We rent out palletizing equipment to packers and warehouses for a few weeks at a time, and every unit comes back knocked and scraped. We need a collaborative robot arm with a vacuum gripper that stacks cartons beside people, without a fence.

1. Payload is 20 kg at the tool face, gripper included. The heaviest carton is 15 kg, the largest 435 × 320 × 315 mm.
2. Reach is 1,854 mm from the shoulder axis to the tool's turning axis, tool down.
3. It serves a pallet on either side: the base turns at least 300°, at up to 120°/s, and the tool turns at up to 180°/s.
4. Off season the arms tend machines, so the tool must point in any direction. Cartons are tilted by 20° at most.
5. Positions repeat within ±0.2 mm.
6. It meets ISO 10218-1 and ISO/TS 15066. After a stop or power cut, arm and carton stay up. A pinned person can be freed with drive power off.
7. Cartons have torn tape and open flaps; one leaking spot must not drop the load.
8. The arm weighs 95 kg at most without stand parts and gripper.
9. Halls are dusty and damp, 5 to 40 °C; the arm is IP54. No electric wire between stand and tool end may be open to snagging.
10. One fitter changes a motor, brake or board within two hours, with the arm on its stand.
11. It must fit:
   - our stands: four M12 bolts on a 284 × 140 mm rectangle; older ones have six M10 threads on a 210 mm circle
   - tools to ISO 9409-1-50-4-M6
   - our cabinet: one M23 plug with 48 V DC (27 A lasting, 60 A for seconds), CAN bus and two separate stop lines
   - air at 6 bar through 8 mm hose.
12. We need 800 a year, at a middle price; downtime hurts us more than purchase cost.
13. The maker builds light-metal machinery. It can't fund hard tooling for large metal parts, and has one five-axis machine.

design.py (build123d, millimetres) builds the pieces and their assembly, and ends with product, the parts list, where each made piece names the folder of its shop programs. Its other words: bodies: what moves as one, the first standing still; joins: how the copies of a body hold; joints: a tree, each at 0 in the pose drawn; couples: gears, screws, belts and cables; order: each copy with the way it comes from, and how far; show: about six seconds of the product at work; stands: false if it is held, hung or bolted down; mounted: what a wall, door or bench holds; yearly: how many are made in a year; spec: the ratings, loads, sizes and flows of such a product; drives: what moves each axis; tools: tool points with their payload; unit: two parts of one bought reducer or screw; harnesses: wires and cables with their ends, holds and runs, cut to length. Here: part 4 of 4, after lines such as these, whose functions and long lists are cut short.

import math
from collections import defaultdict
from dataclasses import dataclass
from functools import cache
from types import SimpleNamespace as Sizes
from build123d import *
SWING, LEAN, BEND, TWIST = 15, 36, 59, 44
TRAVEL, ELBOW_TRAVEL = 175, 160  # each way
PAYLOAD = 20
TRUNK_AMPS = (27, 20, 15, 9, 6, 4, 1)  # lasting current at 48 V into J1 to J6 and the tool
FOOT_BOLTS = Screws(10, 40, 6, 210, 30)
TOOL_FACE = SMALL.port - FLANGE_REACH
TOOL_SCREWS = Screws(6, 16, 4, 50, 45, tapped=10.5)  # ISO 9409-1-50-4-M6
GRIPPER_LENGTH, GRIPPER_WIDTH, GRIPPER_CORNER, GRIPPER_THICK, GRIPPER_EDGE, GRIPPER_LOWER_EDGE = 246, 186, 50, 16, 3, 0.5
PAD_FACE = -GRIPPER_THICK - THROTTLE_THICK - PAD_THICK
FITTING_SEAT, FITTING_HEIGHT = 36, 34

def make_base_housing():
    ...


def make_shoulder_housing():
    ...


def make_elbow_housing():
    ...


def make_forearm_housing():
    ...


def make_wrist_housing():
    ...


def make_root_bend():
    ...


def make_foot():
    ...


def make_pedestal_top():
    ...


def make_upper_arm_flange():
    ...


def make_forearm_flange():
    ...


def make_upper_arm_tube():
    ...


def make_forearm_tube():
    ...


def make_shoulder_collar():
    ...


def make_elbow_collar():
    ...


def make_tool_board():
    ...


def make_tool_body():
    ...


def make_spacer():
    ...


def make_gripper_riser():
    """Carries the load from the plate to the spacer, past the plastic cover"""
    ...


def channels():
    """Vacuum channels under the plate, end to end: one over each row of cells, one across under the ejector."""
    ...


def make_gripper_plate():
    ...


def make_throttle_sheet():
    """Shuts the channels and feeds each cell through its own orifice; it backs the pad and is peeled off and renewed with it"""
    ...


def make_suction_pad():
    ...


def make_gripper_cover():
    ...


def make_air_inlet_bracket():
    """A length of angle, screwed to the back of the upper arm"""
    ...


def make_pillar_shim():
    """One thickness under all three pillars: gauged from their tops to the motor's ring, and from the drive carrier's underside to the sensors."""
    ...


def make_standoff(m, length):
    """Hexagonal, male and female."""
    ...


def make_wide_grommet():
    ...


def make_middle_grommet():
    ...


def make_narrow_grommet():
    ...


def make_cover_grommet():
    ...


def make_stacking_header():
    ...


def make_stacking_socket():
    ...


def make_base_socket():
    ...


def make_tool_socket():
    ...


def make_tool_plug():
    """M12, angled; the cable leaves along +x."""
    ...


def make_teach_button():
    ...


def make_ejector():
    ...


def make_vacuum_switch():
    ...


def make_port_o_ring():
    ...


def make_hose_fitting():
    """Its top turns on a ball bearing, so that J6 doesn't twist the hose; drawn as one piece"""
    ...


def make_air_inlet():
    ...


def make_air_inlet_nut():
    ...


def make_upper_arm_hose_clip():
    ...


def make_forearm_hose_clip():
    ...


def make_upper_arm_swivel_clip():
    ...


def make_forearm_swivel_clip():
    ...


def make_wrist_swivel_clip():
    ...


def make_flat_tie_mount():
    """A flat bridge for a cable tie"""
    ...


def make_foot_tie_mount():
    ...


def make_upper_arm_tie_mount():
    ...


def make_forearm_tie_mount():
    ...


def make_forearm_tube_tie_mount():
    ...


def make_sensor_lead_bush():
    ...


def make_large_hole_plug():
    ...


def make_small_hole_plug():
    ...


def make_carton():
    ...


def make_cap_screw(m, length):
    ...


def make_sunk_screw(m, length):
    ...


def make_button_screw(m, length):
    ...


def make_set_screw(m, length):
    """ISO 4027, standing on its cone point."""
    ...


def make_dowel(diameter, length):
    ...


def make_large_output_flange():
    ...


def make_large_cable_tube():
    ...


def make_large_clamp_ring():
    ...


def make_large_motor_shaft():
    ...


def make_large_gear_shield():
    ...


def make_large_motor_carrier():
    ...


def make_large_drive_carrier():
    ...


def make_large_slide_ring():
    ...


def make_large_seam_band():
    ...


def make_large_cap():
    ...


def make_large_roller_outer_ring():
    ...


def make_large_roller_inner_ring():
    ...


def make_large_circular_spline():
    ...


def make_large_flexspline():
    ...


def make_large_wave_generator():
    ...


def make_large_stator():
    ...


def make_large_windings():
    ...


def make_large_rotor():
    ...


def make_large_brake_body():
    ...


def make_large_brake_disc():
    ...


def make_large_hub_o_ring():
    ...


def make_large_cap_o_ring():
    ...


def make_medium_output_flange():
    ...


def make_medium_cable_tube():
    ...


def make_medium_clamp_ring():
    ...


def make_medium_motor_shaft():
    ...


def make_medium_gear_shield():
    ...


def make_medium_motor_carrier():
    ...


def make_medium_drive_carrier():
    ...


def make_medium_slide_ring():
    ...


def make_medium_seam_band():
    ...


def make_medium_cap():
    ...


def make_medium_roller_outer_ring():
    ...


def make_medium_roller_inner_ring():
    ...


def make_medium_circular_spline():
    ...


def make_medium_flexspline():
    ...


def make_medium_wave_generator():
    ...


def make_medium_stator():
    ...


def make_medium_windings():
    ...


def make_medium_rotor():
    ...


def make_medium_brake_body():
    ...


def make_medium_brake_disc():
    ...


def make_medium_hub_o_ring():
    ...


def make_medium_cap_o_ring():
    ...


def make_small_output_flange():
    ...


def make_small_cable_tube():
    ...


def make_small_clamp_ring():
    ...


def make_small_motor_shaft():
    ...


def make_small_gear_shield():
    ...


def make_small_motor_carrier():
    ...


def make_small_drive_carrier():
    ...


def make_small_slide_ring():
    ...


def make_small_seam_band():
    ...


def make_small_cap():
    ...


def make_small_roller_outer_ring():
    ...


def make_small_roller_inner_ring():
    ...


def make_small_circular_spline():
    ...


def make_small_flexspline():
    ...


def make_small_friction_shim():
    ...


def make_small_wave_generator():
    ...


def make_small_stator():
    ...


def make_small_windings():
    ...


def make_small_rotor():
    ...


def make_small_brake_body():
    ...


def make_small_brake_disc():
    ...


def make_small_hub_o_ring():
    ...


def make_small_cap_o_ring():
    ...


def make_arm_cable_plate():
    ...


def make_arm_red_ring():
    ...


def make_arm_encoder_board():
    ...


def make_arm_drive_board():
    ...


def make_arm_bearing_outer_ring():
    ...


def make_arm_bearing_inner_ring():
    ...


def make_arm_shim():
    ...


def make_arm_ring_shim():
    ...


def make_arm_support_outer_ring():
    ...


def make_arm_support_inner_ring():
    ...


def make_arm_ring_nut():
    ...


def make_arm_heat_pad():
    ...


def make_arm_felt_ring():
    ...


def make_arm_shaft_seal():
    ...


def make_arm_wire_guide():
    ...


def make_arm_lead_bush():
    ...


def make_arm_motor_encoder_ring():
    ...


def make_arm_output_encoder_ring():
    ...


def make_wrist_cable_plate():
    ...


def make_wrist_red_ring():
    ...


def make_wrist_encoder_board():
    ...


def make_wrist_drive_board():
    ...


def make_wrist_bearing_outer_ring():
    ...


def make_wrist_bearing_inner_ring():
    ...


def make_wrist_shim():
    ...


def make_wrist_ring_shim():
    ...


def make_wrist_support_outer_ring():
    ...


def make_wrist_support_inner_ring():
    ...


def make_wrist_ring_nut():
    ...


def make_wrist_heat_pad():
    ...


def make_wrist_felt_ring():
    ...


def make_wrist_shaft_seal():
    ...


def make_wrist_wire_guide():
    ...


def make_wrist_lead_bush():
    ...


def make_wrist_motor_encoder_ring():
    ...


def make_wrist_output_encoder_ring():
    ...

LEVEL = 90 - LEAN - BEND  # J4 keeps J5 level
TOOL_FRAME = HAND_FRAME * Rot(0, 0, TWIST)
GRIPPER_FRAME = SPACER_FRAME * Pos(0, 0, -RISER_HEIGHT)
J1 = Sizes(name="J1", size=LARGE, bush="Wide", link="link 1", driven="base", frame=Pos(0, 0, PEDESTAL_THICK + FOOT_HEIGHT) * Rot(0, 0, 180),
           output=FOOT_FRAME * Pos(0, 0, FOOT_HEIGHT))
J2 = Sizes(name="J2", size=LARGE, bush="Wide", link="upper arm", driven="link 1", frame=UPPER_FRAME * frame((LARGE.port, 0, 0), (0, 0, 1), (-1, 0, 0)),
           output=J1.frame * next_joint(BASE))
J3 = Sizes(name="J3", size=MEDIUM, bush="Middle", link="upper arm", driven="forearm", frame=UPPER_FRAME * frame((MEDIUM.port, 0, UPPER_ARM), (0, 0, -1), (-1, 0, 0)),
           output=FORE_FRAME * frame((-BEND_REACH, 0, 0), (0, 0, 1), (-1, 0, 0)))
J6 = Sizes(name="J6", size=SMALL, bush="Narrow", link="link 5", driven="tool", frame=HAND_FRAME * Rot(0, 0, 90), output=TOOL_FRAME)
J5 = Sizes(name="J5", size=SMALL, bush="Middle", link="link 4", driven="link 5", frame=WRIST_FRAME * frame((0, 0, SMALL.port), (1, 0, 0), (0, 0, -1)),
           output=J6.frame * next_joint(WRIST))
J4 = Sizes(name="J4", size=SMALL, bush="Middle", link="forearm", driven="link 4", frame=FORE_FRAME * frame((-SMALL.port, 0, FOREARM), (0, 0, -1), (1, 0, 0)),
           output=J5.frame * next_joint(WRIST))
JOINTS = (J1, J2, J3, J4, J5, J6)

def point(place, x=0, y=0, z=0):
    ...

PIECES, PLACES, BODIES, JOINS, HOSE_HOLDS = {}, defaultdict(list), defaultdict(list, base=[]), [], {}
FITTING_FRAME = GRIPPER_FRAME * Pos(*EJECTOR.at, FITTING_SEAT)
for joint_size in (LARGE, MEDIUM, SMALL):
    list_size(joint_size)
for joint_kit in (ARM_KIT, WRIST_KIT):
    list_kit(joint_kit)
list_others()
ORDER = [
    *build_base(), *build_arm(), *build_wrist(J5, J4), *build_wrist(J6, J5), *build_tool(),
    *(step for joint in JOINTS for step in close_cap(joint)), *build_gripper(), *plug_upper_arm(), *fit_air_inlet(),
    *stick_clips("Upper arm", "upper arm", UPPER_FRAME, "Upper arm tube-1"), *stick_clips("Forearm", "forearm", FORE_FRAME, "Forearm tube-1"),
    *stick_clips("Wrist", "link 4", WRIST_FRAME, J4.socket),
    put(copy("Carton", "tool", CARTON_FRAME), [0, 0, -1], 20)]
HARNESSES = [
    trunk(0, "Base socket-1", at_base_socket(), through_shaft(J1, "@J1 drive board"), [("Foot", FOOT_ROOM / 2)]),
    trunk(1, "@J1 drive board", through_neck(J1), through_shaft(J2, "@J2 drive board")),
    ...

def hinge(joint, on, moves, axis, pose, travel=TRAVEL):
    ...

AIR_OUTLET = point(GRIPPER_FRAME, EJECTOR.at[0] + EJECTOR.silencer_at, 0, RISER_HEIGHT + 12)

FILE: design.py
AXES = [
    hinge(J1, "base", "link 1", [0, 0, 1], SWING),
    hinge(J2, "link 1", "upper arm", [1, 0, 0], LEAN),
    hinge(J3, "upper arm", "forearm", [1, 0, 0], BEND, ELBOW_TRAVEL),
    hinge(J4, "forearm", "link 4", [1, 0, 0], LEVEL),
    hinge(J5, "link 4", "link 5", [0, 1, 0], -90),
    hinge(J6, "link 5", "tool", [0, 0, 1], TWIST)]


def placed(name, piece):
    return [place * piece for place in PLACES[name]]


if __name__ == "__main__":
    assembly = Compound(children=[
        *placed("Large output flange", make_large_output_flange()),  # Large output flange
        *placed("Large cable tube", make_large_cable_tube()),  # Large cable tube
        *placed("Large clamp ring", make_large_clamp_ring()),  # Large clamp ring
        *placed("Large motor shaft", make_large_motor_shaft()),  # Large motor shaft
        *placed("Large gear shield", make_large_gear_shield()),  # Large gear shield
        *placed("Large motor carrier", make_large_motor_carrier()),  # Large motor carrier
        *placed("Large drive carrier", make_large_drive_carrier()),  # Large drive carrier
        *placed("Large slide ring", make_large_slide_ring()),  # Large slide ring
        *placed("Large seam band", make_large_seam_band()),  # Large seam band
        *placed("Large cap", make_large_cap()),  # Large cap
        *placed("Large roller outer ring", make_large_roller_outer_ring()),  # Large roller outer ring
        *placed("Large roller inner ring", make_large_roller_inner_ring()),  # Large roller inner ring
        *placed("Large circular spline", make_large_circular_spline()),  # Large circular spline
        *placed("Large flexspline", make_large_flexspline()),  # Large flexspline
        *placed("Large wave generator", make_large_wave_generator()),  # Large wave generator
        *placed("Large stator", make_large_stator()),  # Large stator
        *placed("Large windings", make_large_windings()),  # Large windings
        *placed("Large rotor", make_large_rotor()),  # Large rotor
        *placed("Large brake body", make_large_brake_body()),  # Large brake body
        *placed("Large brake disc", make_large_brake_disc()),  # Large brake disc
        *placed("Base brake body", make_large_brake_body()),  # Base brake body
        *placed("Base brake disc", make_large_brake_disc()),  # Base brake disc
        *placed("Large hub O ring", make_large_hub_o_ring()),  # Large hub O ring
        *placed("Large cap O ring", make_large_cap_o_ring()),  # Large cap O ring
        *placed("Medium output flange", make_medium_output_flange()),  # Medium output flange
        *placed("Medium cable tube", make_medium_cable_tube()),  # Medium cable tube
        *placed("Medium clamp ring", make_medium_clamp_ring()),  # Medium clamp ring
        *placed("Medium motor shaft", make_medium_motor_shaft()),  # Medium motor shaft
        *placed("Medium gear shield", make_medium_gear_shield()),  # Medium gear shield
        *placed("Medium motor carrier", make_medium_motor_carrier()),  # Medium motor carrier
        *placed("Medium drive carrier", make_medium_drive_carrier()),  # Medium drive carrier
        *placed("Medium slide ring", make_medium_slide_ring()),  # Medium slide ring
        *placed("Medium seam band", make_medium_seam_band()),  # Medium seam band
        *placed("Medium cap", make_medium_cap()),  # Medium cap
        *placed("Medium roller outer ring", make_medium_roller_outer_ring()),  # Medium roller outer ring
        *placed("Medium roller inner ring", make_medium_roller_inner_ring()),  # Medium roller inner ring
        *placed("Medium circular spline", make_medium_circular_spline()),  # Medium circular spline
        *placed("Medium flexspline", make_medium_flexspline()),  # Medium flexspline
        *placed("Medium wave generator", make_medium_wave_generator()),  # Medium wave generator
        *placed("Medium stator", make_medium_stator()),  # Medium stator
        *placed("Medium windings", make_medium_windings()),  # Medium windings
        *placed("Medium rotor", make_medium_rotor()),  # Medium rotor
        *placed("Medium brake body", make_medium_brake_body()),  # Medium brake body
        *placed("Medium brake disc", make_medium_brake_disc()),  # Medium brake disc
        *placed("Medium hub O ring", make_medium_hub_o_ring()),  # Medium hub O ring
        *placed("Medium cap O ring", make_medium_cap_o_ring()),  # Medium cap O ring
        *placed("Small output flange", make_small_output_flange()),  # Small output flange
        *placed("Small cable tube", make_small_cable_tube()),  # Small cable tube
        *placed("Small clamp ring", make_small_clamp_ring()),  # Small clamp ring
        *placed("Small motor shaft", make_small_motor_shaft()),  # Small motor shaft
        *placed("Small gear shield", make_small_gear_shield()),  # Small gear shield
        *placed("Small motor carrier", make_small_motor_carrier()),  # Small motor carrier
        *placed("Small drive carrier", make_small_drive_carrier()),  # Small drive carrier
        *placed("Small slide ring", make_small_slide_ring()),  # Small slide ring
        *placed("Small seam band", make_small_seam_band()),  # Small seam band
        *placed("Small cap", make_small_cap()),  # Small cap
        *placed("Small roller outer ring", make_small_roller_outer_ring()),  # Small roller outer ring
        *placed("Small roller inner ring", make_small_roller_inner_ring()),  # Small roller inner ring
        *placed("Small circular spline", make_small_circular_spline()),  # Small circular spline
        *placed("Small flexspline", make_small_flexspline()),  # Small flexspline
        *placed("Small friction shim", make_small_friction_shim()),  # Small friction shim
        *placed("Small wave generator", make_small_wave_generator()),  # Small wave generator
        *placed("Small stator", make_small_stator()),  # Small stator
        *placed("Small windings", make_small_windings()),  # Small windings
        *placed("Small rotor", make_small_rotor()),  # Small rotor
        *placed("Small brake body", make_small_brake_body()),  # Small brake body
        *placed("Small brake disc", make_small_brake_disc()),  # Small brake disc
        *placed("Small hub O ring", make_small_hub_o_ring()),  # Small hub O ring
        *placed("Small cap O ring", make_small_cap_o_ring()),  # Small cap O ring

        *placed("Arm cable plate", make_arm_cable_plate()),  # Arm cable plate
        *placed("Arm red ring", make_arm_red_ring()),  # Arm red ring
        *placed("Arm encoder board", make_arm_encoder_board()),  # Arm encoder board
        *placed("Arm drive board", make_arm_drive_board()),  # Arm drive board
        *placed("Arm bearing outer ring", make_arm_bearing_outer_ring()),  # Arm bearing outer ring
        *placed("Arm bearing inner ring", make_arm_bearing_inner_ring()),  # Arm bearing inner ring
        *placed("Arm shim", make_arm_shim()),  # Arm shim
        *placed("Arm ring shim", make_arm_ring_shim()),  # Arm ring shim
        *placed("Arm support outer ring", make_arm_support_outer_ring()),  # Arm support outer ring
        *placed("Arm support inner ring", make_arm_support_inner_ring()),  # Arm support inner ring
        *placed("Arm ring nut", make_arm_ring_nut()),  # Arm ring nut
        *placed("Arm heat pad", make_arm_heat_pad()),  # Arm heat pad
        *placed("Arm felt ring", make_arm_felt_ring()),  # Arm felt ring
        *placed("Arm shaft seal", make_arm_shaft_seal()),  # Arm shaft seal
        *placed("Arm wire guide", make_arm_wire_guide()),  # Arm wire guide
        *placed("Arm lead bush", make_arm_lead_bush()),  # Arm lead bush
        *placed("Arm motor encoder ring", make_arm_motor_encoder_ring()),  # Arm motor encoder ring
        *placed("Arm output encoder ring", make_arm_output_encoder_ring()),  # Arm output encoder ring
        *placed("Wrist cable plate", make_wrist_cable_plate()),  # Wrist cable plate
        *placed("Wrist red ring", make_wrist_red_ring()),  # Wrist red ring
        *placed("Wrist encoder board", make_wrist_encoder_board()),  # Wrist encoder board
        *placed("Wrist drive board", make_wrist_drive_board()),  # Wrist drive board
        *placed("Wrist bearing outer ring", make_wrist_bearing_outer_ring()),  # Wrist bearing outer ring
        *placed("Wrist bearing inner ring", make_wrist_bearing_inner_ring()),  # Wrist bearing inner ring
        *placed("Wrist shim", make_wrist_shim()),  # Wrist shim
        *placed("Wrist ring shim", make_wrist_ring_shim()),  # Wrist ring shim
        *placed("Wrist support outer ring", make_wrist_support_outer_ring()),  # Wrist support outer ring
        *placed("Wrist support inner ring", make_wrist_support_inner_ring()),  # Wrist support inner ring
        *placed("Wrist ring nut", make_wrist_ring_nut()),  # Wrist ring nut
        *placed("Wrist heat pad", make_wrist_heat_pad()),  # Wrist heat pad
        *placed("Wrist felt ring", make_wrist_felt_ring()),  # Wrist felt ring
        *placed("Wrist shaft seal", make_wrist_shaft_seal()),  # Wrist shaft seal
        *placed("Wrist wire guide", make_wrist_wire_guide()),  # Wrist wire guide
        *placed("Wrist lead bush", make_wrist_lead_bush()),  # Wrist lead bush
        *placed("Wrist motor encoder ring", make_wrist_motor_encoder_ring()),  # Wrist motor encoder ring
        *placed("Wrist output encoder ring", make_wrist_output_encoder_ring()),  # Wrist output encoder ring
        *placed("Foot", make_foot()),  # Foot
        *placed("Base housing", make_base_housing()),  # Base housing
        *placed("Shoulder housing", make_shoulder_housing()),  # Shoulder housing
        *placed("Elbow housing", make_elbow_housing()),  # Elbow housing
        *placed("Root bend", make_root_bend()),  # Root bend
        *placed("Forearm housing", make_forearm_housing()),  # Forearm housing
        *placed("Wrist housing", make_wrist_housing()),  # Wrist housing
        *placed("Upper arm flange", make_upper_arm_flange()),  # Upper arm flange
        *placed("Upper arm tube", make_upper_arm_tube()),  # Upper arm tube
        *placed("Forearm flange", make_forearm_flange()),  # Forearm flange
        *placed("Forearm tube", make_forearm_tube()),  # Forearm tube
        *placed("Gripper plate", make_gripper_plate()),  # Gripper plate
        *placed("Pedestal top", make_pedestal_top()),  # Pedestal top
        *placed("Shoulder collar", make_shoulder_collar()),  # Shoulder collar
        *placed("Elbow collar", make_elbow_collar()),  # Elbow collar
        *placed("Tool seam band", make_small_seam_band()),  # Tool seam band
        *placed("Tool body", make_tool_body()),  # Tool body
        *placed("Tool board", make_tool_board()),  # Tool board
        *placed("Spacer", make_spacer()),  # Spacer
        *placed("Gripper riser", make_gripper_riser()),  # Gripper riser
        *placed("Gripper cover", make_gripper_cover()),  # Gripper cover
        *placed("Throttle sheet", make_throttle_sheet()),  # Throttle sheet
        *placed("Suction pad", make_suction_pad()),  # Suction pad
        *placed("Sensor lead bush", make_sensor_lead_bush()),  # Sensor lead bush
        *placed("Pillar shim", make_pillar_shim()),  # Pillar shim
        *placed("Wide grommet", make_wide_grommet()),  # Wide grommet
        *placed("Middle grommet", make_middle_grommet()),  # Middle grommet
        *placed("Narrow grommet", make_narrow_grommet()),  # Narrow grommet
        *placed("Large hole plug", make_large_hole_plug()),  # Large hole plug
        *placed("Small hole plug", make_small_hole_plug()),  # Small hole plug
        *placed("Cover grommet", make_cover_grommet()),  # Cover grommet
        *placed("Stacking header", make_stacking_header()),  # Stacking header
        *placed("Stacking socket", make_stacking_socket()),  # Stacking socket
        *placed("Base socket", make_base_socket()),  # Base socket
        *placed("Tool socket", make_tool_socket()),  # Tool socket
        *placed("Tool plug", make_tool_plug()),  # Tool plug
        *placed("Teach button", make_teach_button()),  # Teach button
        *placed("Ejector", make_ejector()),  # Ejector
        *placed("Vacuum switch", make_vacuum_switch()),  # Vacuum switch
        *placed("Hose fitting", make_hose_fitting()),  # Hose fitting
        *placed("Air inlet", make_air_inlet()),  # Air inlet
        *placed("Air inlet nut", make_air_inlet_nut()),  # Air inlet nut
        *placed("Air inlet bracket", make_air_inlet_bracket()),  # Air inlet bracket
        *placed("Upper arm hose clip", make_upper_arm_hose_clip()),  # Upper arm hose clip
        *placed("Forearm hose clip", make_forearm_hose_clip()),  # Forearm hose clip
        *placed("Upper arm swivel clip", make_upper_arm_swivel_clip()),  # Upper arm swivel clip
        *placed("Forearm swivel clip", make_forearm_swivel_clip()),  # Forearm swivel clip
        *placed("Wrist swivel clip", make_wrist_swivel_clip()),  # Wrist swivel clip
        *placed("Foot tie mount", make_foot_tie_mount()),  # Foot tie mount
        *placed("Upper arm tie mount", make_upper_arm_tie_mount()),  # Upper arm tie mount
        *placed("Forearm tie mount", make_forearm_tie_mount()),  # Forearm tie mount
        *placed("Forearm tube tie mount", make_forearm_tube_tie_mount()),  # Forearm tube tie mount
        *placed("Tool tie mount", make_flat_tie_mount()),  # Tool tie mount
        *placed("Gripper tie mount", make_flat_tie_mount()),  # Gripper tie mount
        *placed("Carton", make_carton()),  # Carton
        *placed("Port O ring", make_port_o_ring()),  # Port O ring
        *placed("Cap screw M3x12", make_cap_screw(3, 12)),  # Cap screw M3x12
        *placed("Cap screw M4x16", make_cap_screw(4, 16)),  # Cap screw M4x16
        *placed("Cap screw M4x20", make_cap_screw(4, 20)),  # Cap screw M4x20
        *placed("Cap screw M4x25", make_cap_screw(4, 25)),  # Cap screw M4x25
        *placed("Cap screw M4x35", make_cap_screw(4, 35)),  # Cap screw M4x35
        *placed("Cap screw M5x16", make_cap_screw(5, 16)),  # Cap screw M5x16
        *placed("Cap screw M5x20", make_cap_screw(5, 20)),  # Cap screw M5x20
        *placed("Cap screw M5x25", make_cap_screw(5, 25)),  # Cap screw M5x25
        *placed("Cap screw M5x30", make_cap_screw(5, 30)),  # Cap screw M5x30
        *placed("Cap screw M6x16", make_cap_screw(6, 16)),  # Cap screw M6x16
        *placed("Cap screw M6x20", make_cap_screw(6, 20)),  # Cap screw M6x20
        *placed("Cap screw M6x45", make_cap_screw(6, 45)),  # Cap screw M6x45
        *placed("Cap screw M8x25", make_cap_screw(8, 25)),  # Cap screw M8x25
        *placed("Cap screw M8x55", make_cap_screw(8, 55)),  # Cap screw M8x55
        *placed("Cap screw M10x25", make_cap_screw(10, 25)),  # Cap screw M10x25
        *placed("Cap screw M10x40", make_cap_screw(10, 40)),  # Cap screw M10x40
        *placed("Cap screw M12x30", make_cap_screw(12, 30)),  # Cap screw M12x30
        *placed("Sunk screw M2x6", make_sunk_screw(2, 6)),  # Sunk screw M2x6
        *placed("Sunk screw M2.5x6", make_sunk_screw(2.5, 6)),  # Sunk screw M2.5x6
        *placed("Sunk screw M3x6", make_sunk_screw(3, 6)),  # Sunk screw M3x6
        *placed("Sunk screw M4x10", make_sunk_screw(4, 10)),  # Sunk screw M4x10
        *placed("Button screw M3x5", make_button_screw(3, 5)),  # Button screw M3x5
        *placed("Button screw M3x8", make_button_screw(3, 8)),  # Button screw M3x8
        *placed("Button screw M3x10", make_button_screw(3, 10)),  # Button screw M3x10
        *placed("Button screw M4x10", make_button_screw(4, 10)),  # Button screw M4x10
        *placed("Set screw M5x8", make_set_screw(5, 8)),  # Set screw M5x8
        *placed("Standoff M3x5", make_standoff(3, 5)),  # Standoff M3x5
        *placed("Standoff M3x8", make_standoff(3, 8)),  # Standoff M3x8
        *placed("Standoff M3x15", make_standoff(3, 15)),  # Standoff M3x15
        *placed("Standoff M3x20", make_standoff(3, 20)),  # Standoff M3x20
        *placed("Standoff M4x50", make_standoff(4, 50)),  # Standoff M4x50
        *placed("Standoff M4x60", make_standoff(4, 60)),  # Standoff M4x60
        *placed("Standoff M4x70", make_standoff(4, 70)),  # Standoff M4x70
        *placed("Dowel 3x10", make_dowel(3, 10)),  # Dowel 3x10
        *placed("Dowel 5x10", make_dowel(5, 10)),  # Dowel 5x10
        *placed("Dowel 6x10", make_dowel(6, 10)),  # Dowel 6x10
        *placed("Dowel 6x16", make_dowel(6, 16)),  # Dowel 6x16
        *placed("Dowel 8x20", make_dowel(8, 20)),  # Dowel 8x20
    ])

product = {
    "name": "Collaborative palletizing robot arm, 20 kg",
    "yearly": 800,
    "pieces": PIECES,
    "bodies": BODIES,
    "joins": JOINS,
    "joints": AXES + [{"name": f"{j.name} rotor", "type": "hinge", "on": j.link, "moves": f"{j.name} rotor",
                       "at": point(j.frame, z=j.size.stack_start), "axis": axis["axis"]} for j, axis in zip(JOINTS, AXES)],
    # The flexspline turns against the motor; at J1 and J2 it stands and the housing turns.
    "couples": [{"follows": f"{j.name} rotor", "drive": j.name, "ratio": j.size.gear.ratio * (1 if axis["moves"] == j.link else -1),
                 "between": [j.cam, j.cup], "unit": True} for j, axis in zip(JOINTS, AXES)],
    # Rated: the motor's lasting torque through the gear at 75 %, which is within the gear's mean load. Peak: the gear's repeated peak.
    # Stretched out with the full payload, J2 bears 810 N m. It gives its rated torque up to 90 degrees a second, and runs on to 120 with a weakened field;
    #   its brake stops it from there within 30 degrees, with 1400 N m on the gear. The drives derate and trip on the thermistors in winding and bridge.
    # The wrist carries 20 kg in any attitude with its centre up to 140 mm from the tool face; a carton, which hangs lower, is tilted 25 degrees at most.
    "drives": [{"joint": j.name, "by": [j.stator, j.rotor], "rated": j.size.rated, "peak": j.size.gear.peak, "speed": j.size.speed, "brake": True} for j in JOINTS],
    "tools": [{"on": "Tool body-1", "at": point(TOOL_FRAME, z=TOOL_FACE), "payload_kg": PAYLOAD}],
    "harnesses": HARNESSES,
    "order": ORDER,
    "stands": False,
    "mounted": ["Pedestal top-1"],
    "show": [
        {"move": {"J2": -22, "J3": 8, "J4": 14}, "seconds": 1},
        {"move": {"J1": -90, "J2": -30, "J3": 30, "J4": 0, "J5": 15, "J6": 45}, "seconds": 1.3},
        {"move": {"J1": -180, "J2": -12, "J3": 22, "J4": -10, "J5": 0, "J6": 90}, "seconds": 1.3},
        {"move": {"J2": 4, "J3": 22, "J4": -26}, "seconds": 1},
        {"move": {"J1": -90, "J2": -22, "J3": 20, "J4": 2, "J6": 45}, "seconds": 1.3},
        {"move": {"J1": 0, "J2": 0, "J3": 0, "J4": 0, "J6": 0}, "seconds": 1.3}],
    # The arm's 85 kg, with an estimated 25.5 kg of pedestal top and 3.5 kg of spacer and gripper.
    "spec": {"grams": 114000, "volts": 48, "watts": 48 * TRUNK_AMPS[0], "ip": 54,  # IP54 is the arm's; the gripper's cover is vented
             "loads": [{"on": "Gripper plate-1", "newtons": round(9.81 * PAYLOAD), "way": [0, 0, -1], "at": point(GRIPPER_FRAME, z=-GRIPPER_THICK)}],
             "flows": [{"of": "air", "bar": 6, "in": point(FITTING_FRAME, z=FITTING_HEIGHT - 2), "out": AIR_OUTLET},
                       {"of": "air", "bar": -0.6, "in": point(GRIPPER_FRAME, *channels()[0][1], PAD_FACE + 2), "out": AIR_OUTLET}],
             "mates": [["Tool body-1", f"PCD {TOOL_SCREWS.circle}"], ["Foot-1", f"PCD {FOOT_BOLTS.circle}"]]},
}
